**Kick-off: self-driving scrubber-dryer, 510 mm path**

Cleaning contractors can't staff night shifts in supermarkets, schools and clinics. Their equipment dealers want a battery floor scrubber-dryer that works alone, docks itself, and can be cleaned by untrained staff. We plan 1,500 a year.

**Work.** Scrub a 510 mm path at 1 m/s or more, with at least 20 kg on the floor. Carry 55 litres of clean water and take the dirty water back. Run four hours at 24 V and a mean draw of 700 W. Climb 6 degree ramps fully loaded.

**Room.** Pass 900 mm aisles and turn round within 1.5 m. When driving, be no longer and no taller than 1,150 mm. Weigh at most 220 kg without water, for tail lifts.

**Docking station (exists already).**
- Three nozzles, for water, detergent and drain, in a level row, 46 mm apart, centred 755 mm above the floor.
- Contacts centred 485 mm up: two power contacts, one 46 mm above the other, and two signal contacts side by side, 60 mm apart.
- It charges at 29 V and 30 A, and pushes back with up to 200 N.

**People.** Tanks, brushes and wiping edges must come clean or change without tools. One person must be able to push a dead machine. Expect pulls of 400 N on the handle, and feet on anything low. It must stop before stairs. IEC 60335-2-72 and IEC 63327 apply. Floors are wet with detergent, at 5 to 40 °C.

**Money.** Factory cost is to stay under 8,500 euros. We are a metalworking and assembly shop that buys in its mouldings. Any tool must pay for itself within two years. Our deburring drum takes nothing longer than 300 mm; longer edges are finished by hand.

**Design reasoning**

**What 245 kg asks for on a ramp**

I allow 190 kg dry, so the full machine weighs 245 kg. On 6 degrees it needs 245 × 9.81 × sin 6° = 251 N, plus about 48 N of rolling drag and 35 N from the squeegee: 334 N. Four hours at 700 W take 2,800 Wh. Lead-acid cells at 35 Wh/kg, half discharged, would weigh 160 kg and bring the machine to about 320 kg. A 24 V, 120 Ah lithium iron phosphate battery holds 2,880 Wh in 28 kg.

**Two brushes, and drive at the rear**

A single 510 mm disc is 256 mm longer in the direction of travel than a pair of 254 mm discs. The machine would grow from about 1,030 to 1,290 mm, past the limit. So two discs stand side by side, 256 mm apart, 300 mm ahead of the axle.

For the drive I weigh one steered, driven nose wheel against two driven rear wheels and a castor. I estimate 100 kg on the nose and 145 kg on the rear axle. At a wet grip of 0.3 the nose wheel could push 294 N, less than the ramp needs; the rear pair pushes 427 N. The rear pair also turns the machine about its own axle.

**A tank that is also the bodywork**

The clean tank sits above the brushes. A separate recovery tank would need covers around it, so the recovery tank itself forms the rear of the machine. That saves a set of large mouldings, which serves the cost aim.

Both tanks are rotationally moulded HDPE, with walls of 6 and 7 mm. Blow moulding makes lighter shells, but its dearer tools have only 3,000 sets in which to pay back. Rotational mouldings stray by about 1%, so the screws of the tanks' feet pass slots that give 2.5 mm each way. Blind brass inserts are moulded in, so no screw pierces a wall.

Two metering nozzles give 0.2 to 1 l/min together. At the upper dose a tankful lasts under an hour, so a pump returns water from the recovery tank to the clean tank through a rinsable filter.

**A frame of flat plates**

Press tools for some thirty kinds of steel piece would not pay back, so the frame is laser-cut S235 and sawn flat bar. The plates stand by tenons in round holes of a 10 mm base plate, which places them for welding without a large jig.

The base plate is weakest where three openings leave 218 of its 512 mm. In a hard stop the castor may carry 150 kg: 1,472 N × 263 mm / 3,633 mm³ = 107 MPa, even without the side frames' help. S235 yields at 235 MPa.

Some short pieces go through the drum. Long ones that hands meet, such as the handle and the squeegee's carrier, are finished by hand.

**Wheels carried close to their bearings**

With 200 mm tyres the ramp asks 334 N × 0.1 m / 2 = 16.7 N m a wheel. Each bought gearmotor gives 22 N m, 50 at peak, and 115 rpm, which is 1.2 m/s.

The cast iron hub is dished, so the tyre's middle lies only 11 mm outside the outer bearing. A wheel load of 711 N then bends the 20 mm shaft by 7.8 N m, about 10 MPa. The outer 6004 bearing takes 711 × 33 / 22 = 1,070 N. A tyre dragged sideways at a grip of 0.6 adds 427 N × 0.1 m = 43 N m. That brings the shaft to about 64 MPa and the bearing to 3,000 N, still below its static rating of about 5 kN. Doubled for the keyway's notch, the shaft's 128 MPa is about half of what C45 bears in turning bending. The hub is sand cast, since its tool is cheap, and turned where it fits.

**A deck that scrubs by its own weight**

Springs would change the brush pressure as bristles wear. Instead the deck hangs on four parallel arms, and its rod's pin runs in a slot with 30 mm of travel. On the floor the deck rests with about 23 kg, of which the 10 mm deck plate gives 9.4.

Each brush needs about 113 N × 0.4 × 0.085 m = 3.8 N m; its drive is rated at 6.5 N m. Lifting takes 226 N × 180 / 115 = 354 N of the actuator's 750 N.

**A squeegee that gives way**

The 740 mm rear blade overlaps the scrub path by 115 mm each side. The tool swings 30 degrees either way, and rollers at its ends keep its steel off walls. For travel it rises 18.5 degrees, and its blade tips clear the floor by about 40 mm.

A rigid lift would pass a person's foot straight into the actuator. So two springs join crank and rocker, and a loaded tool sinks onto its wheels. The tool's own sheet parts are stainless 304.

**Meeting the station**

Three funnels stand on the steel bulkhead behind a slit rubber membrane, above a drained tray that keeps their leaks off the electrics. The nickel-plated brass contact bars sit in a block that bears on a steel plate and four posts, so the station pushes on the frame. An ideal-diode module keeps the bare power bars dead.

Covers are injection moulded ABS, the hood and visors PC-ABS. These are the surfaces that customers see, and moulding gives ribs, tabs and screw wells in one step.

**Seeing stairs and stopping**

The lidar stands on the nose, its top at 1,045 mm. A depth camera 808 mm up looks down at 45 degrees, so its axis meets the floor about 790 mm ahead of the nose. With 150 kg on the castor in a hard stop, 95 kg stay on the braked wheels. At a grip of 0.3 they hold 280 N, or 1.14 m/s², and stopping from 1.2 m/s takes 1.2² / (2 × 1.14) = 0.63 m. Down a 6 degree ramp 280 N barely exceeds the slope's 251 N. So the computer caps speed: at 1 m/s on the level, which takes 0.44 m of the 0.79 m in view and leaves 0.35 s for camera and computer to react, and at 0.2 m/s down ramps. With the mass about 0.45 m up, a gentle stop there shifts only 251 N × 0.45 m / 0.48 m = 235 N, or 24 kg, to the castor. Then 121 kg stay on the wheels and hold 356 N, if the wet grip is indeed 0.3.

The stop button takes the torque off the drivers, opens a monitored contactor and cuts the pumps. The wheel brakes shut without power.

**Cables and hoses**

Electronics share the bulkhead behind the nose. Wheel motor cables pass the base plate through grommets, and the leads to both lifts need slack. The suction hose lies in a bow that gives the squeegee its whole travel. The leads of the hood's buttons and beacon part at one plug; the screen's cable runs past it.

**Building and servicing it**

The welded frame takes the deck first, then squeegee lift, wheels and castor. Pumps, fan and electrics follow, then clean tank, battery and body. Water joints are tested while the nose is open; the front panel then closes it, and the squeegee goes on last.

Brushes sit on pins and magnets, the squeegee on two knobs, its blades under thumb screws, and the tank lid under four knobs.

**Check against the brief**

- Path: 510 mm, met over the brushes' outer edges. The 2 mm between the discs relies on bristles splaying; to be tested.
- Speed: met, 1 m/s as capped; the drives could do 1.2. Brush load: met, about 23 kg against 20.
- Clean water: not shown, about 55.1 litres as drawn. With its full switch 826 mm above the floor the tank would stop filling at about 53.5 litres. The top plate leaves it no height to grow, so the switch sits at 837 mm, which adds 11 mm × 0.145 l/mm = 1.6 litres. An overflow pipe with an open end would start near 54.6 litres; this one is shut at its end and slotted along its top, and starts at about 56. A moulding 1% small holds 1.6 litres less, so the tank must grow by as much elsewhere, and the first ones are to be measured.
- Recovery: missed by about 2 litres. It takes roughly 53 litres below its full switch, an estimate to be tested. To take 55, the switch must rise about 17 mm. That leaves only 3 mm below the float cage, so the cage must rise too; room has to be found.
- Run time: missed as the battery ages. It lasts 4.1 h at 700 W, with the fan turned down, but only from a new battery run flat. That leaves almost no reserve for ageing or the drive back to the station; to be tested. Aged to 80%, the battery lasts 3.3 h, so it must grow to 150 Ah: about 7 kg more, and a larger bay. Tank shelf, body and isolator hem it in, so this needs a new layout there. With every motor at its rating, 1,490 W, it is under two hours. The 700 W allow 65 W for travel, but 83 N of drag at 1 m/s take 83 W before losses: the mean must be worked out anew.
- Ramp: torque met, 16.7 of 22 N m a wheel; wet grip to be tested, uphill and down.
- Aisle: met, 740 of 900 mm. Turning: met, 1.24 of 1.5 m with the squeegee raised. It can't turn round inside a 900 mm aisle.
- Length: met, 1,037 of 1,150 mm with the squeegee up. Height: met, 1,045 of 1,150 mm with the hood shut. Mass: met, about 190 of 220 kg by estimate, 197 with the larger battery.
- Station: positions met, with nozzles 755 mm up and 46 apart, and contacts 485 up, their pairs 46 and 60 apart; the 30 A charge runs through a 40 A fuse; the 200 N push to be tested.
- Tool-free care: no tool is needed. Drawing a 44 mm high brush out under the bumper's 60 mm edge, and rinsing the clean tank through its 90 mm filler and the recovery tank, 680 mm deep, through its 200 mm lid, are to be tested.
- Pushing it dead: one knob releases both brakes; the gearmotors' drag is to be tested.
- Handle pull: two steel ties lead it to the frame; the tank's inserts are to be tested. With empty tanks about 340 N m hold the nose down. A full recovery tank, its 53 kg about 0.09 m behind the axle, leaves 290, and 400 N × 0.94 m = 376 N m tip the machine back. So the plate that carries each wheel runs on behind it as a skid, 20 mm off the floor and clear of the swinging squeegee. The skids touch at 8.6 degrees, past the 6 of a ramp. They then bear 0.19 m behind the centre of mass, and 243 × 9.81 × 0.19 = 453 N m outweigh the pull's 400 N × 0.89 m = 356 N m. That holds a pull that grows slowly; 400 N put on at once and kept up, or a jerk, could still carry the machine over: the skids must reach further back, and both pulls are to be tested. Feet on the squeegee, safety edge and side sensor: to be tested.
- Stairs: to be tested. The cliff sensors beside the castor help only at creeping speed. Nothing watches the floor behind, so reversing needs a rear cliff sensor.
- Detergent and temperature: to be tested. Standards: missed, since people aren't yet protected at full speed. The 10 mm safety edge can't absorb a full-speed impact, so the sensors must slow the machine first. That takes a safety-rated scanner, wired to the safety relay; the crowded nose has no place for it yet, and its price has to be worked out.
- Cost: not costed. The body-tank, flat plates and bought drives serve it; quotes must be added up against 8,500 euros before release.
- Tools: payback not shown. Each mould's price must be set against what it saves on 3,000 sets.

One trade-off remains: renewing the battery means taking the body off.

**Not to run among people yet**

The model that follows lacks six changes: the larger battery, the higher switch and float cage of the recovery tank, the larger clean tank, the longer skids, the rear cliff sensor and the safety-rated scanner. All of them hold up its release, and those to battery and tanks must be settled before the tanks' tools are ordered.

design.py (build123d, millimetres) builds the pieces and their assembly, and ends with product, the parts list, where each made piece names the folder of its shop programs. Its other words: bodies: what moves as one, the first standing still; joins: how the copies of a body hold; joints: a tree, each at 0 in the pose drawn; stops: copies that meet at the end of a range; loops: pins that close a linkage; rolls: how it runs on the floor; springs: their two ends; cables: drawn only; order: each copy with the way it comes from, and how far; show: about six seconds of the product at work; along: threaded on before the wire is fixed; carries: the load of its use; yearly: how many are made in a year; spec: the ratings, loads, sizes and flows of such a product; drives: what moves each axis. Part 1 of 5:

FILE: design.py
"""Self-driving scrubber-dryer with a 510 path. The nose points to -y; the origin lies on the floor under the axle."""
from functools import cache
from math import acos, atan2, cos, degrees, hypot, radians, sin, sqrt, tan

from build123d import *

# ---- Outer form
PLAN = dict(nose=-600, half=262, tail=245, nose_r=330, corner_r=172, tail_r=230)  # outline at the foot of the body
CROWN = dict(nose=-438, half=180, tail=190, nose_r=260, corner_r=135, tail_r=140)  # outline of the flat top
NOSE_A, CORNER_A, TAIL_SEAM_A = 20, 64, 130  # bearings round the outline, from the nose
LEAN = 1.3
BODY_Z, RIM_Z, TOP_Z = 232, 886, 972
RISE_Y, RISE_A = -80, 10  # behind this the rim climbs
COVER_T, PANEL_T, PANEL_BLEND, SEAM = 4, 3.5, 2.5, 1
ROOT_R, FLOOR_R, RIB_R = 2, 1.5, 1  # inside corners of mouldings: at a wall's root, in a recess, at a rib
SHUT_OFF = 3.5  # lean of the edges along which a mould's halves shut
SKIRT_OUT, SKIRT_TOP, BUMPER_Z, BUMPER_END, TAIL_Z = 6, 225, 60, -367, 140
CHEEK_END, CHEEK_PULL, CHEEK_RIB_Z = -152, 60, (400, 560, 720)
ARCH_X, ARCH_Y, ARCH_R, ARCH_TOP = 290, 5, 95, 150
ARCH_LAND = [(235, 40), (254, 40), (235, 128)]  # x and z of the flat that blunts the arch's rear edge from inside
SKIRT_SCREW_Z, TAIL_SCREW_Z = (198, 124), (205, 160)
BUMPER_SCREW_A, BUMPER_SEAT = 75, -0.5
SKIRT_STAY, QUARTER_STAY, TAIL_STAY = (256, -136), (212, 148), (45, 238)  # face of each stay
WELL_D, WELL_T, WASHER_T = 16, 4, 1.6
SONAR_Z, SONAR_Y, SONAR_SCREW_X = 150, -587, 46
EDGE_Z, EDGE_H, EDGE_T, EDGE_A = 68, 16, 10, 77  # safety edge
HOOD_SEAM = [(60, -448, 150), (150, -413, 100), (205, -392, 25), (222, -345, 120), (227, -110, 90), (252, -44)]  # half of it, in plan
LENS_X, LENS_Y, LENS_L, LENS_W = 83, -512, 76, 15
VISOR_LEGS = [((227.5, -150), 90), ((224.5, -290), 90), ((178, -403), 21)]  # place and bearing
VISOR_REST = (160, -475)
LEG_W, LEG_TOE, LEG_H = 20, 23, 122  # a leg's foot, and the height of the form from which it is cut
HINGE_X, HINGE_Y, HINGE_Z, HINGE_PAD_Z, HOOD_OPEN = 100, -395, 950, 957, 80
HOOD_REST = (200, -215)
GRIP_HALF, GRIP_Z = 55, 969  # finger scoop in the hood's tail
HOOD_PLUG_Y = -402
SCREEN_Y, SCREEN_CUT, BEACON_Y, STOP_AT, BUTTON_AT, RESET_Y = 25, (238, 158), -172, (-150, -66), (152, 25), -15
BRACKET_HALF, BRACKET_FRONT, BRACKET_BACK, BRACKET_SCREW = 55, -583, -452, (66, (-520, -470))
LIDAR_Y, LIDAR_Z, LIDAR_TILT, LIDAR_D, LIDAR_H = -526, 945, 10, 96, 93
POD_D, POD_TILT, FRONT_POD_Z, FRONT_POD_R, SIDE_POD_Y, SIDE_POD_Z, SIDE_POD_R = 45, 25, 868, 26, -98, 842, 29
TONGUE_HALF, TONGUE_ROOT, TONGUE_L = 26.5, 12, 41  # the lidar bracket's tongue; its root lies above the front pod's middle
PANEL_HALF = (113, 108)  # at its foot and its head
PANEL_SCREW, PANEL_BOSS_Y = (96, 695), -562
VIEW_Z, VIEW_Y, VIEW_TILT = 808, -597, 45  # window of the upper depth camera
PORT_Z, PORT_W, PORT_H, PORT_Y, PORT_PITCH = 755, 156, 66, -564, 46
TRAY_Z, TRAY_HALF, TRAY_L, TRAY_H, TRAY_T, TRAY_A, PORT_POST_L = 714, 84, 100, 86, 3, 5, 80  # drip tray under the ports
CONTACT_Z, CONTACT_W, CONTACT_H, CONTACT_Y, CONTACT_SCREW_X = 485, 130, 72, -592, 73
POWER_BAR, SIGNAL_BAR, BAR_T, BAR_PITCH, BAR_X = (110, 15), (50, 10), 12, 23, 30
BAR_RELIEF = 0.4  # a gutter round each bar's seat lets its edges clear the pocket's rounded corners
CONTACT_D, CONTACT_TAB, CONTACT_PLATE_T, CONTACT_POST_X, CONTACT_POST_Z = 13, 43, 4, 71, (421, 521)  # the block stands on a steel plate and four posts
CONTACT_STUD = 6  # the posts' studs are short, to keep clear of the clean tank behind the bulkhead
RECESS_Z, RECESS_W, RECESS_H, RECESS_Y, RECESS_SCREW_Y, RECEIVER_L = 335, 183, 85, -541, -567, 52
SLOT_Y, SLOT_Z, SLOT_W, SLOT_H, SLOT_X = -41, 336, 78, 156, 236
ISOLATOR_Z, SOCKET_Z = 376, 300
SIDE_SCREWS = [(-98, 755, 250.5), (-15, 464, 257), (-104, 244, 261.5)]  # y, z and the x of the head's seat
SIDE_HOLE, SIDE_SLOTS = 4.5, (5.5, 4.5, 5.5)  # width and heights: the middle screw places the panel, the others give 0.7 up and down
EYE_Y, EYE_Z, EYE_X = -88, 258, 282  # upward sensor on the right flank
HANDLE_Y, HANDLE_Z, HANDLE_TILT, HANDLE_R, HANDLE_W, HANDLE_H = 60, 878, 16, 233, 30, 44
HANDLE_SCREW_A, HANDLE_SCREW_Z, KEY_A = (6, 16), -3, 21
HANDLE_GAP, SHIM_T, HANDLE_SEATS = 2.2, 2, (7.4, 12.4)  # from the flank: the handle's ends, their shims (0 to 4, to suit the body) and the seats of their screws
SPOKE_X, SPOKE_Z, SPOKE_T = 24, 888, 13  # screws of the handle's middle foot
DRAIN_A, DRAIN_Z, CLIP_Z, SUCTION_Z = 137, 790, 344, 840
HOSE_D, HOSE_BORE, HOSE_STRETCH, ELBOW_R, ELBOW_OUT = 38, 32, 1.6, 23, 26

# ---- Tanks
TANK_T, TANK_R, TANK_FRONT, TANK_FOOT, TANK_KNEE = 7, 10, -66, 12, (490, 608)
LID_Y, LID_D, LID_FLANGE_R, LID_KNOB_R, LID_RIM, LID_DISH, FOAM_T, FOAM_GAP = 78, 200, 119, 127, 17, 20, 6, 4
FLOAT = 2.5  # a moulding strays by 1%: its screws pass slots that give so much each way
FULL_Z, BASKET, CAGE = 770, (100, 54, 100), (80, 74)  # basket and cage hang clear above the recovery tank's full level
CLEAN_DRAIN_AT, CLEAN_DRAIN_D, DRAIN_TAP_AT = (-70, -215), 19, (-90, 236, 185)
CLEAN_HALF, CLEAN_Y, CLEAN_Z, CLEAN_T, FILLER_Y, FILLER_D = 228, (-466, -116), (450, 864), 6, -290, 90
INSERT_FLATS, INSERT_L, ANCHOR_R, BARB_D = 12, 18, 10, 16  # each blind insert has a hexagon shank and a domed anchor head
TIE_X, TIE_Y, TIE_T = 170, (-182, -160, -25), 4  # straps from the top plate to the body's roof
CARTRIDGE_X, CARTRIDGE_Y, CARTRIDGE_Z, PORTS_Z = -62, 62, (290, 590), 838

# ---- Frame
BASE_T, STAY_T, PLATE_T, SHEET_T = 10, 10, 6, 5
BASE_Z, DECKHEAD_Z = BODY_Z - BASE_T, 880  # underside of the base plate, top of the top plate
SIDE_X, BULKHEAD_Y, BULKHEAD_HALF, BEAM_Y = 231, -475, 165, -93
SHELF_PLAY, RAIL_W, RAIL_Y, RAIL_SCREW_Y = 4, 25, (-283, -147), (-255, -175)  # the tank shelf slides in on two rails, clear of both side frames
TAB_A, TAB_IN, TAB_T = (45, 78), 24, 3  # where the nose covers are held
MORTISE_D, TENON_L, STAY_W = 11, 8, 25  # each plate stands with square tenons in round holes of the base plate, and is plug welded there
TENONS = {"cheek": (-80, 80), "gusset": (130,), "hanger": (-11, 11), "post": (-84, -52), "cradle": (-540, -490), "side": (-265, -115), "bulkhead": (-140, 140)}
BATTERY, BATTERY_Y, MAT_T, STRAP_T = (350, 190, 200), -90, 3, 3  # eight cells of 36 x 174 x 184 in a row, and their board
FAN_AT, FAN_PCD = (155, -370, 350), 120
PUMP_X, PUMP_Y = (-150, -70, 10), -414

# ---- Running gear
WHEEL_D, WHEEL_W, TRACK, RIM_D, MOTOR_X, MOTOR_PCD = 200, 46, 470, 170, 188, 78
SHAFT_D, KEY_W, KEY_L, KEY_DEPTH, KEYWAY_R = 20, 6, 18, 3.5, 12.8  # DIN 6885
SEAT_Z, BEARING_W, BEARING_D, SPACER_W, HUB_Z = 8, 12, 42, 10, (52, 74)  # along the axle, from the motor's face
PILOT_D, LEVER_A, LEVER_R, LEVER_Z = 38, 35, 62, (-160, -152)  # the gearmotor's spigot, and its brake's hand lever
CASTOR_Y, CASTOR_H, CASTOR_D, CASTOR_TRAIL, CASTOR_TURN, CASTOR_HOLES, CASTOR_T = -505, 100, 75, 25, 128, (60, 80), 4
CRADLE_HALF, CRADLE_Y = 70, (-581, -455)
SKID_Y, SKID_Z = 145, 20  # touches when the machine tips back by 8.6 degrees: past a ramp's 6, and before the raised blades

# ---- Brush deck, drawn raised
BRUSH_D, BRUSH_X, BRUSH_Y, BRUSH_Z, BRUSH_H = 254, 128, -300, 40, 44
DECK_Z, DECK_T, DECK_R, BAND_Z, BAND_T = 100, 10, 133, 62, 5
ARM_Y, ARM_Z, ARM_RISE, ARM_X, LUG_X, FORK_X = -120, (125, 180), 20, 50, 42.2, 11
LIFT_Y, LIFT_Z, ACTUATOR_IN, STROKE, PUSH_Y = -235, (188, 345), 155, 50, -90
PIN_D, LUG_BORE, PIN_L, CLIP_X, CLEVIS_CLIP_X = 10, 10.2, 123, 56.8, 18
DECK_FLOAT, SQUEEGEE_FLOAT = 30, 34  # travel of each rod's pin in its slot: the tool still floats with the rod on its outer end switch
ROCKER_ROLL = 1.5  # either end of the rocker's pin rises so far, and the squeegee rolls with the floor

# ---- Squeegee: sizes as its blade meets the floor; it is drawn raised by SQUEEGEE_UP, and travels raised by SQUEEGEE_HOME, 40 clear of the floor
ROCKER_Y, ROCKER_Z, CRANK_Y, CRANK_Z, ROCKER_FLOOR, SQUEEGEE_UP, SQUEEGEE_HOME, SWING = 75, 118, 12, 185, 84, 5, 18.5, 30
HORN_X, RELIEF_X, RELIEF_AT, SPRING_BAR_L = 18.6, 40, ((40, 163), (146, 127)), 92  # the relief springs' bars in crank and horns: behind the rocker's pin, and height
HOOK_GROOVE_D, HOOK_GROOVE_W = 7, 4.5  # in the bars, for the relief springs' hooks
NECK_HALF, CATCH_PLAY, CATCH_Z = 52, 1.5, 100  # the raised yoke's neck stands between two prongs and cannot swing
CATCH_LEAD = (28, 23)  # width and height of each prong's lead-in, which gathers the yoke from 9 degrees aside
YOKE_Z, YOKE_T, KNOB_AT, KNOB_Z, STOP_R, STOP_D = 68, 8, (245, 268), 107, 45, 15
SPRING_AT, SPRING_Z = ((30, 55), (14, 155)), 101  # from the kingpin, on the rocker and on the yoke
REAR_ARC, FRONT_ARC = (-168, 514, 42.6), (-368, 672, 28)  # centre y, radius of the blade's seat, half angle of its band
WALL_Z, WALL_T, CARRIER_T, BLADE_T, BLADE_H, BLADE_A, CLAMP_T, CLAMP_Z = (20, 58), 4, 5, 4, 57, 45.6, 1.5, 40
CLAMP_STEP = (19, 11)  # degrees between the screws, rear and front
ROLLER_AT, ROLLER_Z, ROLLER_D, ROLLER_H = (334, 165), 78, 68, 25
TRAIL_AT, TRAIL_D, SPIGOT_Y, SPIGOT_Z = (110, 378), 50, 325, (10, 108)
BLADE_BEND, SETTING = (3, 1), 3  # on its wheels the tool is level, and each blade is bent so far from tip to tip; blades and wheels set 3 each way


# ==== Features that many pieces use
X, Y, Z = Vector(1, 0, 0), Vector(0, 1, 0), Vector(0, 0, 1)
ADD, CUT, KEEP = Mode.ADD, Mode.SUBTRACT, Mode.INTERSECT
LOW = (Align.CENTER, Align.CENTER, Align.MIN)
SIDES = (1, -1)  # the machine's left, then its right


def sind(a):
    return sin(radians(a))


def cosd(a):
    return cos(radians(a))


def tand(a):
    return tan(radians(a))


def seat(at, way):
    """A place whose z points along way, with a level x: where a screw's head bears, or a fitting stands."""
    way = Vector(way).normalized()
    return Location(Plane(Vector(at), x_dir=X if abs(way.Z) > 0.9999 else Z.cross(way), z_dir=way))


def front(y):
    """The upright plane at y, seen from the nose: its axes are x and z, and it faces -y."""
    return Plane.XZ.offset(-y)


def flank(x):
    """The upright plane at x: its axes are y and z, and it faces +x."""
    return Plane.YZ.offset(x)


def level(z):
    return Plane.XY.offset(z)


def grid(w, h, z=0):
    return [Pos(x, y, z) for x in sorted({-w / 2, w / 2}) for y in sorted({-h / 2, h / 2})]


def circle_of(d, count, start=0, z=0):
    return [Rot(0, 0, start + 360 * k / count) * Pos(d / 2, 0, z) for k in range(count)]


def both_halves(corners):
    return corners + [(-c[0], *c[1:]) for c in reversed(corners)]


def polygon(plane, corners):
    """A sketch through corners (u, v), or (u, v, radius) where they are rounded."""
    area = sum(a[0] * b[1] - a[1] * b[0] for a, b in zip(corners, corners[1:] + corners[:1]))
    with BuildSketch(plane) as sketch:
        Polygon(*[c[:2] for c in corners[::1 if area > 0 else -1]], align=None)
        for u, v, radius in (c for c in corners if len(c) == 3):
            fillet(sketch.vertices().sort_by_distance((u, v, 0))[0], radius)
    return sketch.sketch


def oblong(plane, w, h, r=0, at=((0, 0),)):
    """A sketch of rectangles with corners r; with r half the short side they are slots."""
    with BuildSketch(plane) as sketch:
        with Locations(*at):
            if 2 * r >= min(w, h):
                SlotOverall(max(w, h), min(w, h), rotation=90 * (h > w))
            elif r:
                RectangleRounded(w, h, r)
            else:
                Rectangle(w, h)
    return sketch.sketch


def plate(plane, corners, t, mode=ADD):
    extrude(polygon(plane, corners), t, dir=plane.z_dir, mode=mode)


def pad(plane, w, h, t, r=0, at=((0, 0),), mode=ADD):
    extrude(oblong(plane, w, h, r, at), t, dir=plane.z_dir, mode=mode)


def drafted(plane, w, h, r, t, draft, at=(0, 0), mode=ADD):
    """A pad that narrows by its draft over t."""
    less = abs(t) * tand(draft)
    loft([oblong(plane, w, h, r, [at]), oblong(plane.offset(t), w - 2 * less, h - 2 * less, r - less + 1e-9, [at])], ruled=True, mode=mode)


def block(x, y, z, r=0, mode=ADD):
    pad(level(z[0]), x[1] - x[0], y[1] - y[0], z[1] - z[0], r, [(sum(x) / 2, sum(y) / 2)], mode)


def pegs(places, d, start, end, mode=ADD, draft=0):
    """Round bosses along each place's z; with draft they are d at start and grow toward end."""
    with Locations(*[p * Pos(0, 0, start) * Rot(180 * (end < start), 0, 0) for p in places]):
        if draft:
            Cone(d / 2, d / 2 + abs(end - start) * tand(draft), abs(end - start), align=LOW, mode=mode)
        else:
            Cylinder(d / 2, abs(end - start), align=LOW, mode=mode)


def rod(d, start, end, mode=ADD):
    pegs([Pos()], d, start, end, mode)


def holes(places, d, depth):
    """Holes that reach depth to both sides of each place."""
    with Locations(*places):
        Hole(d / 2, depth)


def float_slots(places, d, depth):
    """Level slots that point to the middle of their pattern, toward which a moulding shrinks."""
    middle = sum((p.position for p in places), Vector()) / len(places)
    for p in places:
        pad(Plane(p.position, x_dir=p.position - middle, z_dir=Z).offset(-depth), d + 2 * FLOAT, d, 2 * depth, 99, mode=CUT)


def turned(corners, mode=ADD):
    """A profile of (radius, z), revolved about z."""
    revolve(polygon(Plane.XZ, corners), Axis.Z, mode=mode)


def hexagon(flats, start, end, mode=ADD):
    plate(level(start), [(flats / sqrt(3) * cosd(a), flats / sqrt(3) * sind(a)) for a in range(0, 360, 60)], end - start, mode)


def bent(line, t, r):
    """The corners of a strip t thick that follows the middle line, with inside radius r."""
    points, left, right = [Vector(*p) for p in line], [], []
    ways = [(b - a).normalized() for a, b in zip(points, points[1:])]
    for p, before, after in zip(points, ways[:1] + ways, ways + ways[-1:]):
        out, turn = Z.cross(before + after) * (t / 2 / (1 + before.dot(after))), before.cross(after).Z
        for edge, q, outer in ((left, p + out, turn < 0), (right, p - out, turn > 0)):
            edge.append((q.X, q.Y, r + t * outer) if abs(turn) > 1e-6 else (q.X, q.Y))
    return left + right[::-1]


def creases(part):
    """The edges at which two faces meet at an angle."""
    met = {}
    for face in part.faces():
        for edge in face.edges():
            met.setdefault(edge, []).append(face.normal_at(edge @ 0.5))
    return ShapeList(edge for edge, normals in met.items() if len(normals) == 2 and normals[0].dot(normals[1]) < cosd(8))


def notches(part):
    """The sharp inside corners, at which the surface turns by more than 45 degrees."""
    met = {}
    for face in part.faces():
        for edge in face.edges():
            met.setdefault(edge, []).append(face.normal_at(edge @ 0.5))
    return ShapeList(edge for edge, n in met.items() if len(n) == 2 and n[0].dot(n[1]) < cosd(45) and n[0].cross(n[1]).dot(edge % 0.5) < 0)


def mirrored(part):
    with BuildPart() as other:
        add(part.mirror(Plane.YZ))
    return other.part


# ==== The outer form
def outward(a, side=1):
    return Vector(side * sind(a), -cosd(a))


def arcs(nose, half, tail, nose_r, corner_r, tail_r):
    """The tangent arcs of an outline, from the nose round by the left: centre, radius, first and last bearing."""
    first = Vector(0, nose + nose_r)
    second = first + outward(NOSE_A) * (nose_r - corner_r)
    flank_r = (half - second.X - corner_r * sind(CORNER_A)) / (1 - sind(CORNER_A))
    left = [(second, corner_r, NOSE_A, CORNER_A), (second - outward(CORNER_A) * (flank_r - corner_r), flank_r, CORNER_A, 90),
            (Vector(half - tail_r, tail - tail_r), tail_r, 90, 180)]
    return [(first, nose_r, -NOSE_A, NOSE_A), *left, *[(Vector(-c.X, c.Y), r, -b, -a) for c, r, a, b in reversed(left)]]


def swell(z, out=0):
    return out - (z - BODY_Z) * tand(LEAN)


def on_skin(a, z, out=0, side=1):
    centre, r = next((c, r) for c, r, first, last in arcs(**PLAN) if first <= a <= last)
    return Vector(side * centre.X, centre.Y, z) + outward(a, side) * (r + swell(z, out))


def skin_seat(a, z, side=1):
    return seat(on_skin(a, z, 0, side), outward(a, side) + Z * tand(LEAN))


def tail_seat(x, z):
    """A seat on the flat in the middle of the tail."""
    return Pos(x + PLAN["tail_r"] - PLAN["half"], 0, 0) * skin_seat(180, z)


def seat_under(at, side):
    """The seat on the rounded tail that lies nearest to a point of the left side."""
    away = at.position - arcs(**PLAN)[3][0]
    return skin_seat(degrees(atan2(away.X, -away.Y)), at.position.Z, side)


def nose_y(x, z, out=0):
    return PLAN["nose"] + PLAN["nose_r"] - sqrt((PLAN["nose_r"] + swell(z, out)) ** 2 - x * x)


def outline(z, out=0):
    edges = []
    for centre, r, first, last in arcs(**PLAN):
        points = [centre + outward(a) * (r + swell(z, out)) + Z * z for a in (first, (first + last) / 2, last)]
        if edges and (edges[-1] @ 1 - points[0]).length > 1:
            edges.append(Edge.make_line(edges[-1] @ 1, points[0]))
        edges.append(Edge.make_three_point_arc(*points))
    return Wire(edges)


def skin(out=0, low=-20, high=1020):
    """The tapering drum from which body, covers and skirts are cut."""
    return Solid.make_loft([outline(low, out), outline(high, out)], ruled=True)


def rim_z(y):
    return RIM_Z + tand(RISE_A) * max(0, y - RISE_Y)


def conics(plan, out):
    """An outline as weighted Bezier spans, which stay exact where the rim climbs."""
    spans = []
    for centre, r, first, last in arcs(**plan):
        weight = cosd((last - first) / 2)
        poles = [centre + outward(a) * ((r + out) / w) for a, w in ((first, 1), ((first + last) / 2, weight), (last, 1))]
        if spans and (run := poles[0] - (start := spans[-1][0][2])).length > 1:
            cuts = [0, 1] if abs(run.Y) < 1 else [0, 0.37, 1] if run.Y > 0 else [0, 0.63, 1]
            spans += [([start + run * k for k in (u, (u + v) / 2, v)], 1) for u, v in zip(cuts, cuts[1:])]
        spans.append((poles, weight))
    return spans


def roof_rings(t, past):
    """Foot, eave and crown of the sloping top, t above its inner face; it runs on past the rim."""
    out, rings = t * tand(20), ([], [], [])
    for (rim, weight), (crown, _) in zip(conics(PLAN, swell(RIM_Z, out)), conics(CROWN, out)):
        top = [p + Z * (TOP_Z - COVER_T + t) for p in crown]
        eave = [q + (p + Z * (rim_z(p.Y) + t) - q) * past for p, q in zip(rim, top)]
        for ring, poles in zip(rings, ([Vector(p.X, p.Y, TOP_Z - 100 * past) for p in eave], eave, top)):
            ring.append(Edge.make_bezier(*poles, weights=[1, weight, 1]))
    return [Wire(ring) for ring in rings]


@cache
def roof(t):
    form = Solid.make_loft(roof_rings(t, 1.15), ruled=True)
    return form.fillet(6 + t, form.faces().sort_by(Axis.Z)[-1].edges())


# ==== Places of screws and fittings
def stay_seats(stay, heights, side, out=WELL_T):
    return [seat((side * (stay[0] + out), stay[1], z), X * side) for z in heights]


def tab_seats(z, side):
    return [Pos(on_skin(a, z, -TAB_IN, side)) for a in TAB_A]


def leg_seats(side):
    return [Pos(Vector(side * x, y, DECKHEAD_Z + 3) - outward(a, side) * 14) for (x, y), a in VISOR_LEGS]


BUMPER_SCREWS = [seat(on_skin(BUMPER_SCREW_A, z, BUMPER_SEAT + 3, s), outward(BUMPER_SCREW_A, s) + Z * tand(LEAN)) for s in SIDES for z in SKIRT_SCREW_Z]
TAIL_SCREWS = [seat((s * TAIL_STAY[0], TAIL_STAY[1] + WELL_T, z), Y) for s in SIDES for z in TAIL_SCREW_Z]
RELEASE = tail_seat(0, 205) * Pos(0, 0, SKIRT_OUT)  # knob that frees both brakes
DRAIN_TAP = seat(DRAIN_TAP_AT, Y)
SONAR = seat((0, SONAR_Y - COVER_T, SONAR_Z), -Y)
SONAR_SCREWS = [SONAR * p for p in grid(2 * SONAR_SCREW_X, 0)]
EDGE_LEAD = seat((100, nose_y(100, EDGE_Z, SKIRT_OUT), EDGE_Z), Y)
PANEL_SCREWS = [seat((s * PANEL_SCREW[0], PANEL_BOSS_Y - 11, PANEL_SCREW[1]), -Y) for s in SIDES]
PANEL_TABS = [Pos(s * 60, -568, BODY_Z) for s in SIDES]
CONTACTS = seat((0, CONTACT_Y, CONTACT_Z), -Y)
CONTACT_SCREWS = [CONTACTS * p for p in grid(2 * CONTACT_SCREW_X, 0, -7)]
CONTACT_TABS, CONTACT_POST_L = grid(0, 2 * CONTACT_TAB, 3 - CONTACT_D), BULKHEAD_Y - CONTACT_Y - CONTACT_D - CONTACT_PLATE_T
CONTACT_POSTS = [seat((s * CONTACT_POST_X, BULKHEAD_Y, z), -Y) for s in SIDES for z in CONTACT_POST_Z]
CONTACT_PLATE_SCREWS = [p * Pos(0, 0, CONTACT_POST_L + CONTACT_PLATE_T) for p in CONTACT_POSTS]
RECESS_SCREWS = [seat((s * (RECESS_W / 2 - 2 + (RECESS_Y - RECESS_SCREW_Y) * tand(2)), RECESS_SCREW_Y, RECESS_Z), (-s, -tand(2), 0)) for s in SIDES]
POWER_BARS, SIGNAL_BARS = grid(0, 2 * BAR_PITCH, 2 - BAR_T), grid(2 * BAR_X, 0, 2 - BAR_T)
POWER_BAR_HOLES, SIGNAL_BAR_HOLES = grid(80, 0), grid(0, 0)
BAR_SCREWS = [bar * p * seat((0, 0, -3), -Z) for bars, at in ((POWER_BARS, POWER_BAR_HOLES), (SIGNAL_BARS, SIGNAL_BAR_HOLES)) for bar in bars for p in at]
LUGS = [bar * seat((0, 0, 0), -Z) for bar in POWER_BARS]  # each lug lies on the bare back of its bar
PORT = seat((0, PORT_Y, PORT_Z), Y)
PORT_PEGS, PORT_SCREWS = grid(PORT_W + 18, 44, 2), [p * Rot(180, 0, 0) for p in grid(144, 48, 2)]
PORT_POSTS = [PORT * p * Pos(0, 0, -4 - PORT_POST_L) for p in PORT_SCREWS]
TRAY, TRAY_DRAIN = Pos(0, BULKHEAD_Y, TRAY_Z) * Rot(TRAY_A, 0, 0), seat((58, 14 - TRAY_L, 0), -Z)
VIEW = seat((0, VIEW_Y, VIEW_Z), (0, -cosd(VIEW_TILT), -sind(VIEW_TILT)))
VIEW_MOUNT_Y, VIEW_MOUNT_Z = -570, 848
VIEW_SCREWS = [seat((s * 40, VIEW_MOUNT_Y + 1.5, VIEW_MOUNT_Z), Y) for s in SIDES]
LOW_VIEW = seat((0, RECESS_Y + 3, RECESS_Z + 12), -Y)
DEPTH_CAMERAS, CAMERA_HOLES = [VIEW * Pos(0, 0, -6), LOW_VIEW], grid(80, 0)
LIDAR = Pos(0, LIDAR_Y, LIDAR_Z) * Rot(LIDAR_TILT, 0, 0)
LIDAR_HOLES = circle_of(64, 4, 45)
BRACKET_SCREWS = [Pos(s * BRACKET_SCREW[0], y, DECKHEAD_Z + 4) for s in SIDES for y in BRACKET_SCREW[1]]
SIDE_MOUNTS = [Pos(0, SIDE_POD_Y, 0) * Rot(0, 0, a) for a in (0, 180)]
MOUNT_SCREWS = [Pos(218, y, DECKHEAD_Z + 3) for y in (-21, 21)]
MOUNT_POD = seat((PLAN["half"] + swell(SIDE_POD_Z + 3, 3.2), 0, SIDE_POD_Z + 3), X + Z * tand(LEAN))
PODS = [seat((0, BRACKET_FRONT, DECKHEAD_Z), -Y + Z * tand(2)) * Pos(0, FRONT_POD_Z + 3 - DECKHEAD_Z, 0), *[m * MOUNT_POD for m in SIDE_MOUNTS]]
POD_HOLES = grid(24, 0)
HINGES = [Pos(s * HINGE_X, HINGE_Y, HINGE_Z) for s in SIDES]
HINGE_FOOT_HOLES = [Pos(x, 30, DECKHEAD_Z + 4 - HINGE_Z) for x in (-11, 11)]
HINGE_LEAF_HOLES = [seat((0, y, HINGE_PAD_Z - 4 - HINGE_Z), -Z) for y in (30, 90)]
HOOD_PLUG, HOOD_PLUG_HOLES = Pos(0, HOOD_PLUG_Y, DECKHEAD_Z), grid(0, 34, 3)
HOOD_RESTS = [Pos(s * HOOD_REST[0], HOOD_REST[1], DECKHEAD_Z) for s in SIDES]
BEACON, STOP = Pos(0, BEACON_Y, TOP_Z), Pos(*STOP_AT, TOP_Z)
BUTTONS = [*[Pos(s * BUTTON_AT[0], BUTTON_AT[1], TOP_Z) for s in SIDES], Pos(-BUTTON_AT[0], RESET_Y, TOP_Z)]
ISOLATOR, SOCKET = (seat((-SLOT_X, SLOT_Y, z), -X) for z in (ISOLATOR_Z, SOCKET_Z))
EYE, EYE_SCREW_OUT = Pos(-EYE_X, EYE_Y, EYE_Z) * Rot(0, -3, 0), 17
HANDLE = Pos(0, HANDLE_Y, HANDLE_Z) * Rot(HANDLE_TILT, 0, 0)
HANDLE_INSERTS = [seat_under(HANDLE * Rot(0, 0, a) * Pos(HANDLE_R, 0, HANDLE_SCREW_Z), s) for s in SIDES for a in HANDLE_SCREW_A]
HANDLE_SCREWS = [HANDLE.inverse() * p * Pos(0, 0, out) for p, out in zip(HANDLE_INSERTS, 2 * HANDLE_SEATS)]
SPOKE_INSERTS = [tail_seat(s * SPOKE_X, SPOKE_Z) for s in SIDES]
SPOKE_SCREWS = [HANDLE.inverse() * p * Pos(0, 0, SPOKE_T) for p in SPOKE_INSERTS]
KEY = seat(Vector(-cosd(KEY_A), sind(KEY_A)) * HANDLE_R, Vector(-cosd(KEY_A), sind(KEY_A), -0.7)) * Pos(0, 0, 17)
KEY_LOCK = KEY * seat((0, -15.95, -7), -Y)  # set screw
KEY_LEAD, KEY_NOTCH = Pos((KEY * Pos(0, 0, -16)).position), Pos(on_skin(123, 925, 0, -1))

LID = Pos(0, LID_Y, rim_z(LID_Y) + 3) * Rot(RISE_A, 0, 0)
LID_KNOBS = circle_of(2 * LID_KNOB_R, 4, 45)
TANK_FEET = [seat((s * x, y, BODY_Z), -Z) for s in SIDES for x, y in ((160, 70), (80, 200))]
DRAIN_ELBOW, CLIP = skin_seat(DRAIN_A, DRAIN_Z, -1), skin_seat(DRAIN_A, CLIP_Z, -1)
CLIP_SCREW = skin_seat(DRAIN_A + 8, CLIP_Z, -1)
DRAIN = seat(on_skin(DRAIN_A, BODY_Z, -42, -1), -Z)
SUCTION_ELBOW = tail_seat(0, SUCTION_Z)
AIR_ELBOW = seat((150, TANK_FRONT, 840), -Y)
TANK_BARB = seat((205, TANK_FOOT, 256), -Y)
RECYCLING_PORT, OVERFLOW = seat((CARTRIDGE_X, TANK_FRONT, PORTS_Z), -Y), seat((-150, CLEAN_Y[1], PORTS_Z), Y)
FILTER_REST = seat((CARTRIDGE_X, TANK_FOOT, CARTRIDGE_Z[0] - 20), -Y)
TIE_INSERTS = [Pos(s * TIE_X, TIE_Y[2], rim_z(TIE_Y[2]) + 3) * Rot(RISE_A, 0, 0) for s in SIDES]
TIE_SCREWS = [Pos(s * TIE_X, y, DECKHEAD_Z + TIE_T) for s in SIDES for y in TIE_Y[:2]]
TANK_LEVEL = seat((-100, TANK_FRONT, FULL_Z), -Y)
CLEAN_FEET = [seat((s * 120, y, CLEAN_Z[0]), -Z) for s in SIDES for y in (-420, -205)]
CLEAN_BARBS = [*[seat((x, CLEAN_Y[0], PORT_Z), -Y) for x in (0, PORT_PITCH)], seat((-135, -382, CLEAN_Z[0]), -Z)]
CLEAN_LEVELS = [seat((x, CLEAN_Y[1], z), Y) for x, z in ((-40, 837), (-40, 490))]
CLEAN_OUTLET, FILLER = seat((-85, -250, CLEAN_Z[0]), -Z), Pos(0, FILLER_Y, CLEAN_Z[1])
CLEAN_DRAIN, FLOOR_ELBOW = seat((*CLEAN_DRAIN_AT, CLEAN_Z[0]), -Z), Pos(*CLEAN_DRAIN_AT, BASE_Z)


BASE_TOP, TOP_PLATE_Z, SHELF_Z = BASE_Z + BASE_T, DECKHEAD_Z - SHEET_T, CLEAN_Z[0] - SHEET_T
NOZZLE_AT = (207, -333)
GROMMETS = [Pos(s * x, y, BASE_Z) for s in SIDES for x, y in ((205, -190), NOZZLE_AT, (105, -520))]
WEEPS = [Pos(x, y, BASE_TOP) for x, y in ((138, -543), (-150, -222))]  # where the drip tray and the overflow drain to the floor
KEEPERS = [*tab_seats(BODY_Z, 1), *tab_seats(BODY_Z, -1), *PANEL_TABS]
STRAP_SCREWS = [Pos(s * (BATTERY[0] / 2 + 20), BATTERY_Y, BASE_TOP + STRAP_T) for s in SIDES]
STRAP_Z = BASE_TOP + MAT_T + BATTERY[2] + FOAM_GAP
PUMPS, PUMP_HOLES = [Pos(x, PUMP_Y, BASE_TOP) for x in PUMP_X], grid(64, 0, 6)
VALVE, VALVE_HOLES = Pos(-47, -305, BASE_TOP), grid(0, 84, 6)
FAN = seat(FAN_AT, -Y)
EXHAUST = Pos(40, FAN_AT[1] + 30, BASE_Z - 10)
FAN_MOUNTS = circle_of(FAN_PCD, 3, 90)
FAN_FEET = [Pos(FAN_AT[0] + x, FAN_AT[1] - 36, BASE_TOP + 3) for x in (-56, 56)]
SHELF_SCREWS = [seat((s * (SIDE_X - RAIL_W / 2), y, SHELF_Z - PLATE_T), -Z) for s in SIDES for y in RAIL_SCREW_Y]
TOP_SCREWS = [Pos(s * x, y, DECKHEAD_Z) for s in SIDES for x, y in ((130, BEAM_Y), (140, BULKHEAD_Y - 18))]
COVER_SCREWS = [p for s in SIDES for p in tab_seats(DECKHEAD_Z + TAB_T + 0.28, s)]
LIGHTS, LIGHT_HOLES = [Pos(s * (LENS_X + 8), -492, DECKHEAD_Z) for s in SIDES], grid(0, 52)
TOP_GROMMETS = [Pos(s * 113, -524, TOP_PLATE_Z) for s in SIDES]
ANTENNA = Pos(-150, -270, DECKHEAD_Z)
CLIFF_Y, CLIFF_Z, CLIFF_PLATE_Z = -568, 34, 124
CLIFF_PLATE_SCREWS = [seat((s * (CRADLE_HALF + 2), y, CLIFF_PLATE_Z), X * s) for s in SIDES for y in (-560, -520)]
CLIFF_SCREWS = [seat((s * (CRADLE_HALF + 2), CLIFF_Y, CLIFF_Z + z), X * s) for s in SIDES for z in (12, 38)]
BULKHEAD_PORTS = [seat((x, BULKHEAD_Y, z), Y) for x, z in ((-75, 345), (25, 345), (75, 345), (-25, 345), (0, PORT_Z), (PORT_PITCH, PORT_Z))]


def on_bulkhead(x, z):
    return seat((x, BULKHEAD_Y, z), -Y)


# Cased electrics on the bulkhead: x, z, width, height, depth
ELECTRICS = {"Wheel driver": (-82, 470, 120, 70, 32), "Tool driver": (82, 470, 120, 70, 32), "Computer": (0, 672, 140, 70, 48),
             "Converter": (112, 580, 64, 50, 30), "Safety relay": (-128, 760, 45, 84, 50), "Fuse block": (0, 266, 100, 40, 28),
             "Contactor": (-130, 305, 38, 56, 46), "Main fuse": (129, 305, 44, 60, 30), "Speaker": (128, 760, 44, 44, 22),
             "Charge diode": (0, 402, 30, 40, 20), "Key relay": (-135, 655, 30, 30, 20)}
BOARD, BOARD_SIZE, BOARD_HOLES = on_bulkhead(-55, 575), (160, 90), grid(150, 80)
HEADER_ROWS = {35: "key, right light, left light, beacon, right button, left button, computer, signal bars", -35: "supply, recycling pump, solution pump, drain pump, valve, fan, battery, drivers",
               0: "right cliff, left cliff, side sensor, sonar, dock, recovery full, clean full, clean empty, safety"}
HEADERS = {name: (-55 + 15 * k, y) for y, row in HEADER_ROWS.items() for k, name in enumerate(row.split(", "))}
LIGHT_HEADER = (0, 17)


def ear_seats(name):
    _, _, w, h, _ = ELECTRICS[name]
    return grid(w + 14, 44 * (w >= 120), 3)


UNITS = {name: on_bulkhead(x, z) for name, (x, z, *_) in ELECTRICS.items()}
ELECTRIC_SCREWS = [unit * p for name, unit in UNITS.items() for p in ear_seats(name)]

AXLES = [seat((s * MOTOR_X, 0, WHEEL_D / 2), X * s) for s in SIDES]
MOTOR_HOLES = circle_of(MOTOR_PCD, 4, 45)
BRAKE_LEVERS = [axle * Rot(0, 0, -s * LEVER_A) for s, axle in zip(SIDES, AXLES)]
BEARING_Z = (SEAT_Z, SEAT_Z + BEARING_W + SPACER_W)
CLIP_GROOVE_Z, HOUSING_END, HOUSING_FLANGE = BEARING_Z[1] + BEARING_W, 51, 15
WHEEL_KEY_Z, TREAD_Z = (-13, sum(HUB_Z) / 2 - 0.5), TRACK / 2 - MOTOR_X
CASTOR = Pos(0, CASTOR_Y, CASTOR_H) * Rot(0, 0, 90)
CASTOR_BOLTS = [CASTOR * p for p in grid(*CASTOR_HOLES)]
FORK = Pos(0, CASTOR_Y, CASTOR_H) * Rot(0, 0, CASTOR_TURN)
CASTOR_AXLE = FORK * seat((-CASTOR_TRAIL, 0, CASTOR_D / 2 - CASTOR_H), Y)

DECK_TOP = DECK_Z + DECK_T
BRUSHES = [Pos(s * BRUSH_X, BRUSH_Y, 0) for s in SIDES]
GEARHEAD_HOLES = circle_of(104, 4, 45)
DISC_Z = BRUSH_Z + BRUSH_H
DRIVE_PINS, MAGNETS = circle_of(80, 3, 0, DISC_Z), circle_of(80, 3, 60, DISC_Z)
NOZZLES = [Pos(s * NOZZLE_AT[0], NOZZLE_AT[1], DECK_TOP) for s in SIDES]
ARM_L, ARM_A = hypot(ARM_Y - BRUSH_Y, ARM_RISE), degrees(atan2(ARM_RISE, ARM_Y - BRUSH_Y))
ARMS = [Pos(0, ARM_Y, z) * Rot(-ARM_A, 0, 0) for z in ARM_Z]  # lower, upper; they reach along -y
SPLASH_A = 60
SPLASH_SCREWS = [seat(Vector(x, BRUSH_Y, BAND_Z + 14) + outward(a) * (DECK_R + 4.5), outward(a))
                 for x, a in ((BRUSH_X, 128), (100, 180), (-100, 180), (-BRUSH_X, 232))]

RAISED = Pos(0, ROCKER_Y, ROCKER_Z) * Rot(SQUEEGEE_UP, 0, 0) * Pos(0, -ROCKER_Y, -ROCKER_Z)
CRANK_PIN, PUSH_PIN = (RAISED * Pos(0, ROCKER_Y + CRANK_Y, CRANK_Z)).position, Vector(0, PUSH_Y, CRANK_Z)
ACTUATOR_PINS = [Vector(0, LIFT_Y, LIFT_Z[1]), Vector(0, LIFT_Y, LIFT_Z[0]), PUSH_PIN, CRANK_PIN]  # each actuator's rear eye, then its rod's
ACTUATORS = [Location(Plane(a, x_dir=X, z_dir=b - a)) for a, b in (ACTUATOR_PINS[:2], ACTUATOR_PINS[2:])]
ACTUATOR_OUT = [(b - a).length - ACTUATOR_IN for a, b in (ACTUATOR_PINS[:2], ACTUATOR_PINS[2:])]
PIVOTS = [*[(arm * Pos(0, -k * ARM_L, 0)).position for k in (0, 1) for arm in ARMS], Vector(0, ROCKER_Y, ROCKER_Z)]
KNOB_POSTS = [Pos(s * KNOB_AT[0], KNOB_AT[1], 0) for s in SIDES]
ROLLERS = [Pos(s * ROLLER_AT[0], ROLLER_AT[1], 0) for s in SIDES]
TRAIL_AXLES = [seat((s * TRAIL_AT[0], TRAIL_AT[1], TRAIL_D / 2), X * s) * Pos(0, 0, WASHER_T) for s in SIDES]
SPRING_ENDS = [[Vector(s * x, ROCKER_Y + y, SPRING_Z) for x, y in SPRING_AT] for s in SIDES]
SPRINGS = [RAISED * seat(a, b - a) * Pos(0, 0, 2.5) for a, b in SPRING_ENDS]
SPRING_BARS = [RAISED * seat((0, ROCKER_Y + y, z), X) for y, z in RELIEF_AT]
RELIEF_SPAN = SPRING_BARS[1].position - SPRING_BARS[0].position
RELIEF_SPRINGS = [seat(SPRING_BARS[0].position + X * s * RELIEF_X, RELIEF_SPAN) * Pos(0, 0, PIN_D / 2) for s in SIDES]
CARRIER_TOP = WALL_Z[1] + CARRIER_T


def clamp_seats(rear):
    """The screws of a blade's clamp band."""
    (y, r, _), out = (REAR_ARC, 1) if rear else (FRONT_ARC, -1)
    ways = [outward(180 + k * CLAMP_STEP[not rear]) for k in range(-2, 3)]
    return [seat(Vector(0, y, CLAMP_Z) + way * (r + out * (BLADE_T + CLAMP_T)), way * out) for way in ways]


# ==== Tanks
@cache
def body_form(w):
    """The moulded body, w inside its outer face."""
    top = lambda y: rim_z(y) + 3
    side = polygon(flank(-300), [(TANK_FOOT, BODY_Z, 14), (TANK_FOOT, TANK_KNEE[0], 70), (TANK_FRONT, TANK_KNEE[1], 70),
                                 (TANK_FRONT, top(TANK_FRONT), 14), (300, top(300)), (300, BODY_Z)]).face()
    with BuildPart() as form:
        add(skin(-w))
        extrude(Face(side.outer_wire().offset_2d(-w)) if w else side, 600, dir=X, mode=KEEP)
        fillet(creases(form.part), TANK_R - w)
    return form.part


def insert_form(holder=0):
    """An insert, and so much of the pin that holds it in the mould."""
    with BuildPart() as insert:
        hexagon(INSERT_FLATS, -8, holder)
        turned([(0, -4.5), (ANCHOR_R, -4.5), (ANCHOR_R, -INSERT_L, ANCHOR_R - 1), (0, -INSERT_L)])
    return insert.part


def tank_shell(form, t, inserts):
    """The inserts are bolted into the mould, and the wall closes over them. It doesn't bond to brass: head and hexagon hold each by their form."""
    r = ANCHOR_R + t
    boss = revolved([(0, 3), (r + 1, 3), (r - 1.5, -INSERT_L - t, r - 1), (0, -INSERT_L - t)])
    with BuildPart() as water:
        add(form(t))
        add(copies(boss, [p * Rot(0, 0, 180) for p in inserts]), mode=CUT)
        fillet(creases(water.part), 1.5)
    with BuildPart() as shell:
        add(form(0))
        add(water.part, mode=CUT)
        add(copies(insert_form(4), inserts), mode=CUT)
    return shell.part


def make_body():
    with BuildPart() as body:
        add(tank_shell(body_form, TANK_T, BODY_INSERTS + SMALL_INSERTS))
        holes([Pos(LID.position)], LID_D, 35)
        holes([DRAIN_ELBOW, SUCTION_ELBOW, AIR_ELBOW, DRAIN, FILTER_REST], HOSE_D, 12)
        holes([TANK_BARB, RECYCLING_PORT, TANK_LEVEL], BARB_D, 10)
    return body.part


@cache
def clean_form(w):
    half = CLEAN_HALF - w
    with BuildPart() as form:
        plate(level(CLEAN_Z[0] + w), both_halves([(half, CLEAN_Y[0] + w, 110 - w), (half, CLEAN_Y[1] - w, 40 - w)]), CLEAN_Z[1] - CLEAN_Z[0] - 2 * w)
        fillet(creases(form.part), 16 - w)
    return form.part


def make_clean_tank():
    with BuildPart() as tank:
        add(tank_shell(clean_form, CLEAN_T, CLEAN_FEET))
        holes([FILLER], FILLER_D, 10)
        holes([*CLEAN_BARBS, *CLEAN_LEVELS, CLEAN_OUTLET, OVERFLOW], BARB_D, 10)
        holes([CLEAN_DRAIN], CLEAN_DRAIN_D + 5, 10)
    return tank.part


def make_tank_lid():
    """Its dished wall rises on as a rib, and spans from knob to knob; four feet stand on the inserts and set the gasket's squeeze."""
    r, tip = LID_D / 2, LID_KNOB_R + 19
    with BuildPart() as ear:
        plate(level(0), [(r - 20, -22), (tip + 1.5, -22, 3), (tip + 1.5, 22, 3), (r - 20, 22)], 3)
        drafted(level(0), 17, 12, 99, -FOAM_GAP, 1, (LID_KNOB_R, 0))
        for s in SIDES:
            drafted(level(3), tip - r + 15, 2.6, 0.6, LID_RIM - 4, 1, ((tip + r - 15) / 2, s * 18.5))
            drafted(level(3), 2.4, 37, 0.6, 7, 1, (LID_KNOB_R + s * 16, 0))
        fillet(notches(ear.part).filter_by(Plane.XY), RIB_R)
        rod(LID_D - 9, 0, LID_RIM, CUT)
        drafted(level(-FOAM_GAP), 6.6 + 2 * FLOAT, 6.6, 99, FOAM_GAP + 3, -1, (LID_KNOB_R, 0), CUT)
    with BuildPart() as lid:
        turned([(0, -LID_DISH), (r - 5, -LID_DISH, 5), (r - 3, 0, FLOOR_R), (LID_FLANGE_R, 0), (LID_FLANGE_R, 3), (r - 3, 3, FLOOR_R), (r - 3.3, LID_RIM), (r - 5.5, LID_RIM), (r - 6, 0),
                (r - 7.7, 3 - LID_DISH, 2), (0, 3 - LID_DISH)])
        add(copies(ear.part, circle_of(0, len(LID_KNOBS), 45)))
    return lid.part


def make_lid_gasket():
    with BuildPart() as gasket:
        rod(LID_D + 28, 0, FOAM_T)
        rod(LID_D + 2, 0, FOAM_T, CUT)
    return gasket.part

@cache
def handle_blank():
    wall = (HANDLE.inverse() * SPOKE_INSERTS[0]).position
    foot = lambda z, w, t: oblong(level(z), w, 40, 6, [(0, wall.Y + (z - wall.Z) * tand(HANDLE_TILT - LEAN) + t - 20)])
    with BuildPart() as blank:
        with BuildSketch(Plane.XZ.rotated((0, 0, 3))):
            with Locations((HANDLE_R, 0)):
                Ellipse(HANDLE_W / 2, HANDLE_H / 2)
        revolve(axis=Axis.Z, revolution_arc=174)
        add(skin(HANDLE_GAP).moved(HANDLE.inverse()), mode=CUT)
        drafted(level(0), 30, 54, 4, -16, 3, (0, HANDLE_R - 27))  # a spoke and foot under the grip take the weight of whoever leans on it
        loft([foot(0, 2 * SPOKE_X + 28, SPOKE_T), foot(-56, 2 * SPOKE_X + 24, SPOKE_T)], ruled=True)
        add(skin().moved(HANDLE.inverse()), mode=CUT)
    return blank.part


def make_handle():
    """A ring grip that grows out of both flanks; its foot places it, and its ends float in slots, on shims. Cast on its own and screwed on"""
    with BuildPart() as handle:
        add(handle_blank())
        for p in HANDLE_SCREWS:
            pad(Plane(p), 13 + 2 * FLOAT, 13, 15, 99, mode=CUT)
            pad(Plane(p), 7 + 2 * FLOAT, 7, -15, 99, mode=CUT)
        pegs(SPOKE_SCREWS, 7, 1, -SPOKE_T - 1, CUT)
        add(KEY * revolved([(0, -21.6), (6, -18), (6, 8), (0, 8)]), mode=CUT)
        pegs([KEY_LOCK], 4, -12, 8, CUT)
        pegs([KEY_LEAD], 5, 0, 25, CUT)
    return handle.part


# ==== Nose and flanks
def cheek_plane():
    return Plane((0, 0, 0), x_dir=outward(CHEEK_PULL + 90), z_dir=outward(CHEEK_PULL))


def fixing_tabs(places, a):
    """Drafted tabs that reach in from a cover which is drawn along bearing a."""
    with BuildPart() as tabs:
        for p in places:
            drafted(Plane(p * Rot(0, 0, a) * seat((0, 11, TAB_T / 2), -Y)), 26, TAB_T - 0.23, 0.6, 60, -0.6)
        add(skin(-2), mode=KEEP)
    return tabs.part


def keeper_slots(places, a):
    """Slots that slide under the heads of the keeper studs as a cover goes on along bearing a."""
    for p in places:
        plate(Plane(p * Rot(0, 0, a)).offset(-1), both_halves([(4.2, -4.2, 4), (5.2, 15)]), 6, CUT)


@cache
def nose_moulding():
    plane = cheek_plane()
    u = lambda x, y: Vector(x, y).dot(plane.x_dir)
    ahead = lambda x, z: (u(x, nose_y(x, z, -COVER_T)), z)
    behind = lambda y, z, *r: (u(PLAN["half"] + swell(z, -2), y), z, *r)
    notch_y, notch_z = SIDE_POD_Y - SIDE_POD_R + 4, SIDE_POD_Z - 12
    with BuildPart() as ribs:
        for z in CHEEK_RIB_Z:
            drafted(Plane(seat(on_skin(CHEEK_PULL, z), -plane.z_dir)), 190, 2.4, 0.6, 50, 0.6)
        add(skin(-2), mode=KEEP)
        add(skin(-COVER_T - 5), mode=CUT)
    with BuildPart() as cover:
        add(skin(0, BODY_Z, RIM_Z - SEAM))
        add(skin(-COVER_T), mode=CUT)
        plate(plane, [ahead(PANEL_HALF[0] + 0.4, BODY_Z - 1), behind(CHEEK_END, BODY_Z - 1), behind(CHEEK_END, 752, 12), behind(TANK_FRONT - 3, 792),
                      behind(TANK_FRONT - 3, notch_z), behind(notch_y, notch_z, 6), behind(notch_y, RIM_Z - 14), behind(notch_y - 6, RIM_Z - 14),
                      behind(notch_y - 6, RIM_Z), ahead(PANEL_HALF[1] + 0.4, RIM_Z)], 600, KEEP)
        add(ribs.part)
        add(fixing_tabs(tab_seats(BODY_Z + 0.5, 1) + tab_seats(DECKHEAD_Z + 0.25, 1), CHEEK_PULL))
        keeper_slots(tab_seats(BODY_Z, 1), CHEEK_PULL)
    return cover.part


def make_nose_cover_left():
    with BuildPart() as cover:
        add(nose_moulding())
        holes(tab_seats(DECKHEAD_Z, 1), 5.5, 6)
    return cover.part


def make_nose_cover_right():
    return mirrored(make_nose_cover_left())


def camera_hood(w):
    """The wedge on the front panel from which the depth camera looks down, w inside its face."""
    low = lambda y: VIEW_Z + (VIEW_Y - y) / tand(VIEW_TILT) + w / sind(VIEW_TILT)
    high = lambda y: VIEW_Z + 21 + (y - VIEW_Y) * tand(25) - w / cosd(25)
    section = lambda y, width: oblong(front(y), width, high(y) - low(y), 0, [(0, (high(y) + low(y)) / 2)]).wire()
    wedge = Solid.make_loft([section(-568, 154 - 2 * w), section(VIEW_Y - 11 + 1.3 * w, 130 - 1.3 * w)], ruled=True)
    return wedge.fillet(4.5 - 0.7 * w, wedge.edges().filter_by(lambda e: e.center().Y < -570))


def panel_core(w, drum=skin):
    """The room behind the front panel, whose wall is w."""
    with BuildPart() as room:
        add(drum(-w))
        add(camera_hood(w))
        drafted(front(PORT_Y), PORT_W + 2 * w - 2, PORT_H + 2 * w - 2, 21 + w, 32, -1, (0, PORT_Z), CUT)
        drafted(front(RECESS_Y + min(w, 3)), RECESS_W + 2 * w - 5, RECESS_H + 2 * w - 5, 26 + w, 70, -2, (0, RECESS_Z), CUT)
    return room.part


@cache
def panel_moulding():
    bosses = [p * Pos(0, 0, -1.5) for p in VIEW_SCREWS]
    with BuildPart() as inside:
        pegs(bosses, 7.5, 0, -25, draft=1)
        pegs([PORT * p for p in PORT_PEGS], 3.6, 0, -25, draft=1)
        pegs(PANEL_SCREWS, 10, -11, 5, draft=1)
        pegs(CONTACT_SCREWS, 11, -4, 5, draft=1)
        add(skin(-2), mode=KEEP)
    with BuildPart() as panel:
        add(skin(0, BODY_Z, RIM_Z - SEAM))
        plate(front(-500), both_halves([(PANEL_HALF[0], BODY_Z - 1), (PANEL_HALF[1], RIM_Z)]), 120, KEEP)
        add(camera_hood(0))
        drafted(front(PORT_Y + 1), PORT_W - 1, PORT_H - 1, 22, 34, -1, (0, PORT_Z), CUT)
        drafted(front(RECESS_Y), RECESS_W - 4, RECESS_H - 4, 26, 70, -2, (0, RECESS_Z), CUT)
        face = panel.faces().filter_by(GeomType.PLANE, reverse=True).sort_by(SortBy.AREA)[-1]
        fillet([edge for rim in face.inner_wires() for edge in rim.edges()], PANEL_BLEND)
        add(panel_core(PANEL_T), mode=CUT)
        fillet(notches(panel.part).group_by(Axis.Y)[-1], FLOOR_R)
        fillet(notches(panel.part), ROOT_R)
        fillet(panel.edges().group_by(Axis.Y)[-1], 2 * ROOT_R)
        add(inside.part)
        pad(front(-560), 2 * FRONT_POD_R + 2, 120, 60, 99, [(0, FRONT_POD_Z + 59 - FRONT_POD_R)], CUT)
        block((-BRACKET_HALF - 1, BRACKET_HALF + 1), (-600, -560), (DECKHEAD_Z - 0.5, RIM_Z), mode=CUT)
        pad(front(-585), 76, 9, 30, 99, [(0, VIEW_Z)], CUT)
        pad(front(-560), CONTACT_W + 2, CONTACT_H + 2, 60, 11, [(0, CONTACT_Z)], CUT)
        pad(Plane(LOW_VIEW), 68, 13, 5, 99, mode=CUT)
        holes([*[LOW_VIEW * p for p in CAMERA_HOLES]], 3.4, 5)
        holes([LOW_VIEW * Pos(0, 21, 0)], 6, 5)
        holes([*PANEL_SCREWS, *CONTACT_SCREWS], 4.5, 12)
        pegs([*PANEL_SCREWS, *CONTACT_SCREWS], 9, 0, 10, CUT)
        pegs(bosses, 2.7, 0, -11, CUT)
        add(fixing_tabs([p * Pos(0, 0, 0.5) for p in PANEL_TABS], 0))
        keeper_slots(PANEL_TABS, 0)
    return panel.part


def make_front_panel():
    with BuildPart() as panel:
        add(panel_moulding())
        holes(RECESS_SCREWS, 3.2, 4)
    return panel.part


def side_seats(side):
    return [seat((side * x, y, z), X * side) for y, z, x in SIDE_SCREWS]


def side_plane(out):
    return Plane((PLAN["half"] + swell(0, out), 0, 0), x_dir=Y, z_dir=X + Z * tand(LEAN))


def side_panel(slotted):
    rear, ahead = TANK_FRONT - SEAM, CHEEK_END + SEAM
    with BuildPart() as panel:
        plate(side_plane(2 - PANEL_T), [(ahead, BODY_Z, 3), (TANK_FOOT - SEAM, BODY_Z, 3), (TANK_FOOT - SEAM, TANK_KNEE[0], 69), (rear, TANK_KNEE[1], 71),
                                        (rear, 791, 3), (ahead, 751, 30)], PANEL_T)
        fillet(panel.faces().sort_by(Axis.X).filter_by(lambda f: f.area > 1e4)[-1].edges(), 2)
        for p, (_, _, x), high in zip(side_seats(1), SIDE_SCREWS, SIDE_SLOTS):
            pegs([p], 10, SIDE_X + SHEET_T - x, -0.5, draft=1)
            if high > SIDE_HOLE:
                drafted(Plane(p), SIDE_HOLE, high, 99, SIDE_X - x, -0.6, mode=CUT)
            else:
                pegs([p], SIDE_HOLE, 0, SIDE_X - x, CUT, 0.5)
        pegs(side_seats(1), 9, 0, 5, CUT)
        if slotted:
            drafted(flank(SLOT_X - 3), SLOT_W + 3, SLOT_H + 3, 99, 32, -3, (SLOT_Y, SLOT_Z))
            split(bisect_by=side_plane(2), keep=Keep.BOTTOM)
            drafted(side_plane(1.5), SLOT_W + 14, SLOT_H + 14, 99, 2.5, 30, (SLOT_Y, SLOT_Z))  # raised rim
            drafted(flank(SLOT_X), SLOT_W - 3, SLOT_H - 3, 99, 35, -3, (SLOT_Y, SLOT_Z), CUT)
            recess = notches(panel.part).filter_by(lambda e: not e.is_closed and side_plane(0).to_local_coords(e @ 0.5).Z < 0)
            fillet(recess, FLOOR_R)
            fillet(panel.edges().group_by(Axis.X)[0], FLOOR_R + 3)
            holes([seat((SLOT_X, SLOT_Y, z), X) for z in (ISOLATOR_Z, SOCKET_Z)], 24, 5)
    return panel.part


def make_side_panel_left():
    return side_panel(False)


def make_side_panel_right():
    return mirrored(side_panel(True))


def make_camera_mount():
    x, top = lambda z: PLAN["half"] + swell(z, 1.7), DECKHEAD_Z + 1.5
    low = SIDE_POD_Z - SIDE_POD_R
    with BuildPart() as mount:
        plate(front(SIDE_POD_R), bent([(206, top), (x(top), top), (x(low - 2), low - 2)], 3, 3), 2 * SIDE_POD_R)
        pad(flank(200), 2 * SIDE_POD_R, 200, 60, 99, [(0, low + 100)], KEEP)
        holes(MOUNT_SCREWS, 5.5, 5)
        holes([MOUNT_POD], 14, 6)
        holes([MOUNT_POD * p for p in POD_HOLES], 3.4, 6)
    return mount.part


def pod_form(w):
    """The pod along its own axis, w inside its face."""
    r = POD_D / 2 - w
    with BuildPart() as form:
        turned([(0, -20), (r + 0.6, -20), (r - 0.6, 19 - w / 2, 5 - w), (r - 8.5 + w / 2, 29 - w), (0, 29 - w)])
    return form.part


def make_camera_pod():
    with BuildPart() as pod:
        add(pod_form(0))
        add(pod_form(2.5), mode=CUT)
        rod(15, 20, 30, CUT)
        split(bisect_by=Plane.XY.rotated((-POD_TILT, 0, 0)))
    return pod.part


def make_window_bezel():
    with BuildPart() as bezel:
        pad(level(0), 87, 21, 2, 99)
        pad(level(0), 81, 15, 2, 99, mode=CUT)
    return bezel.part


def make_camera_window():
    with BuildPart() as window:
        pad(level(0), 80.6, 14.6, 1.5, 99)
    return window.part
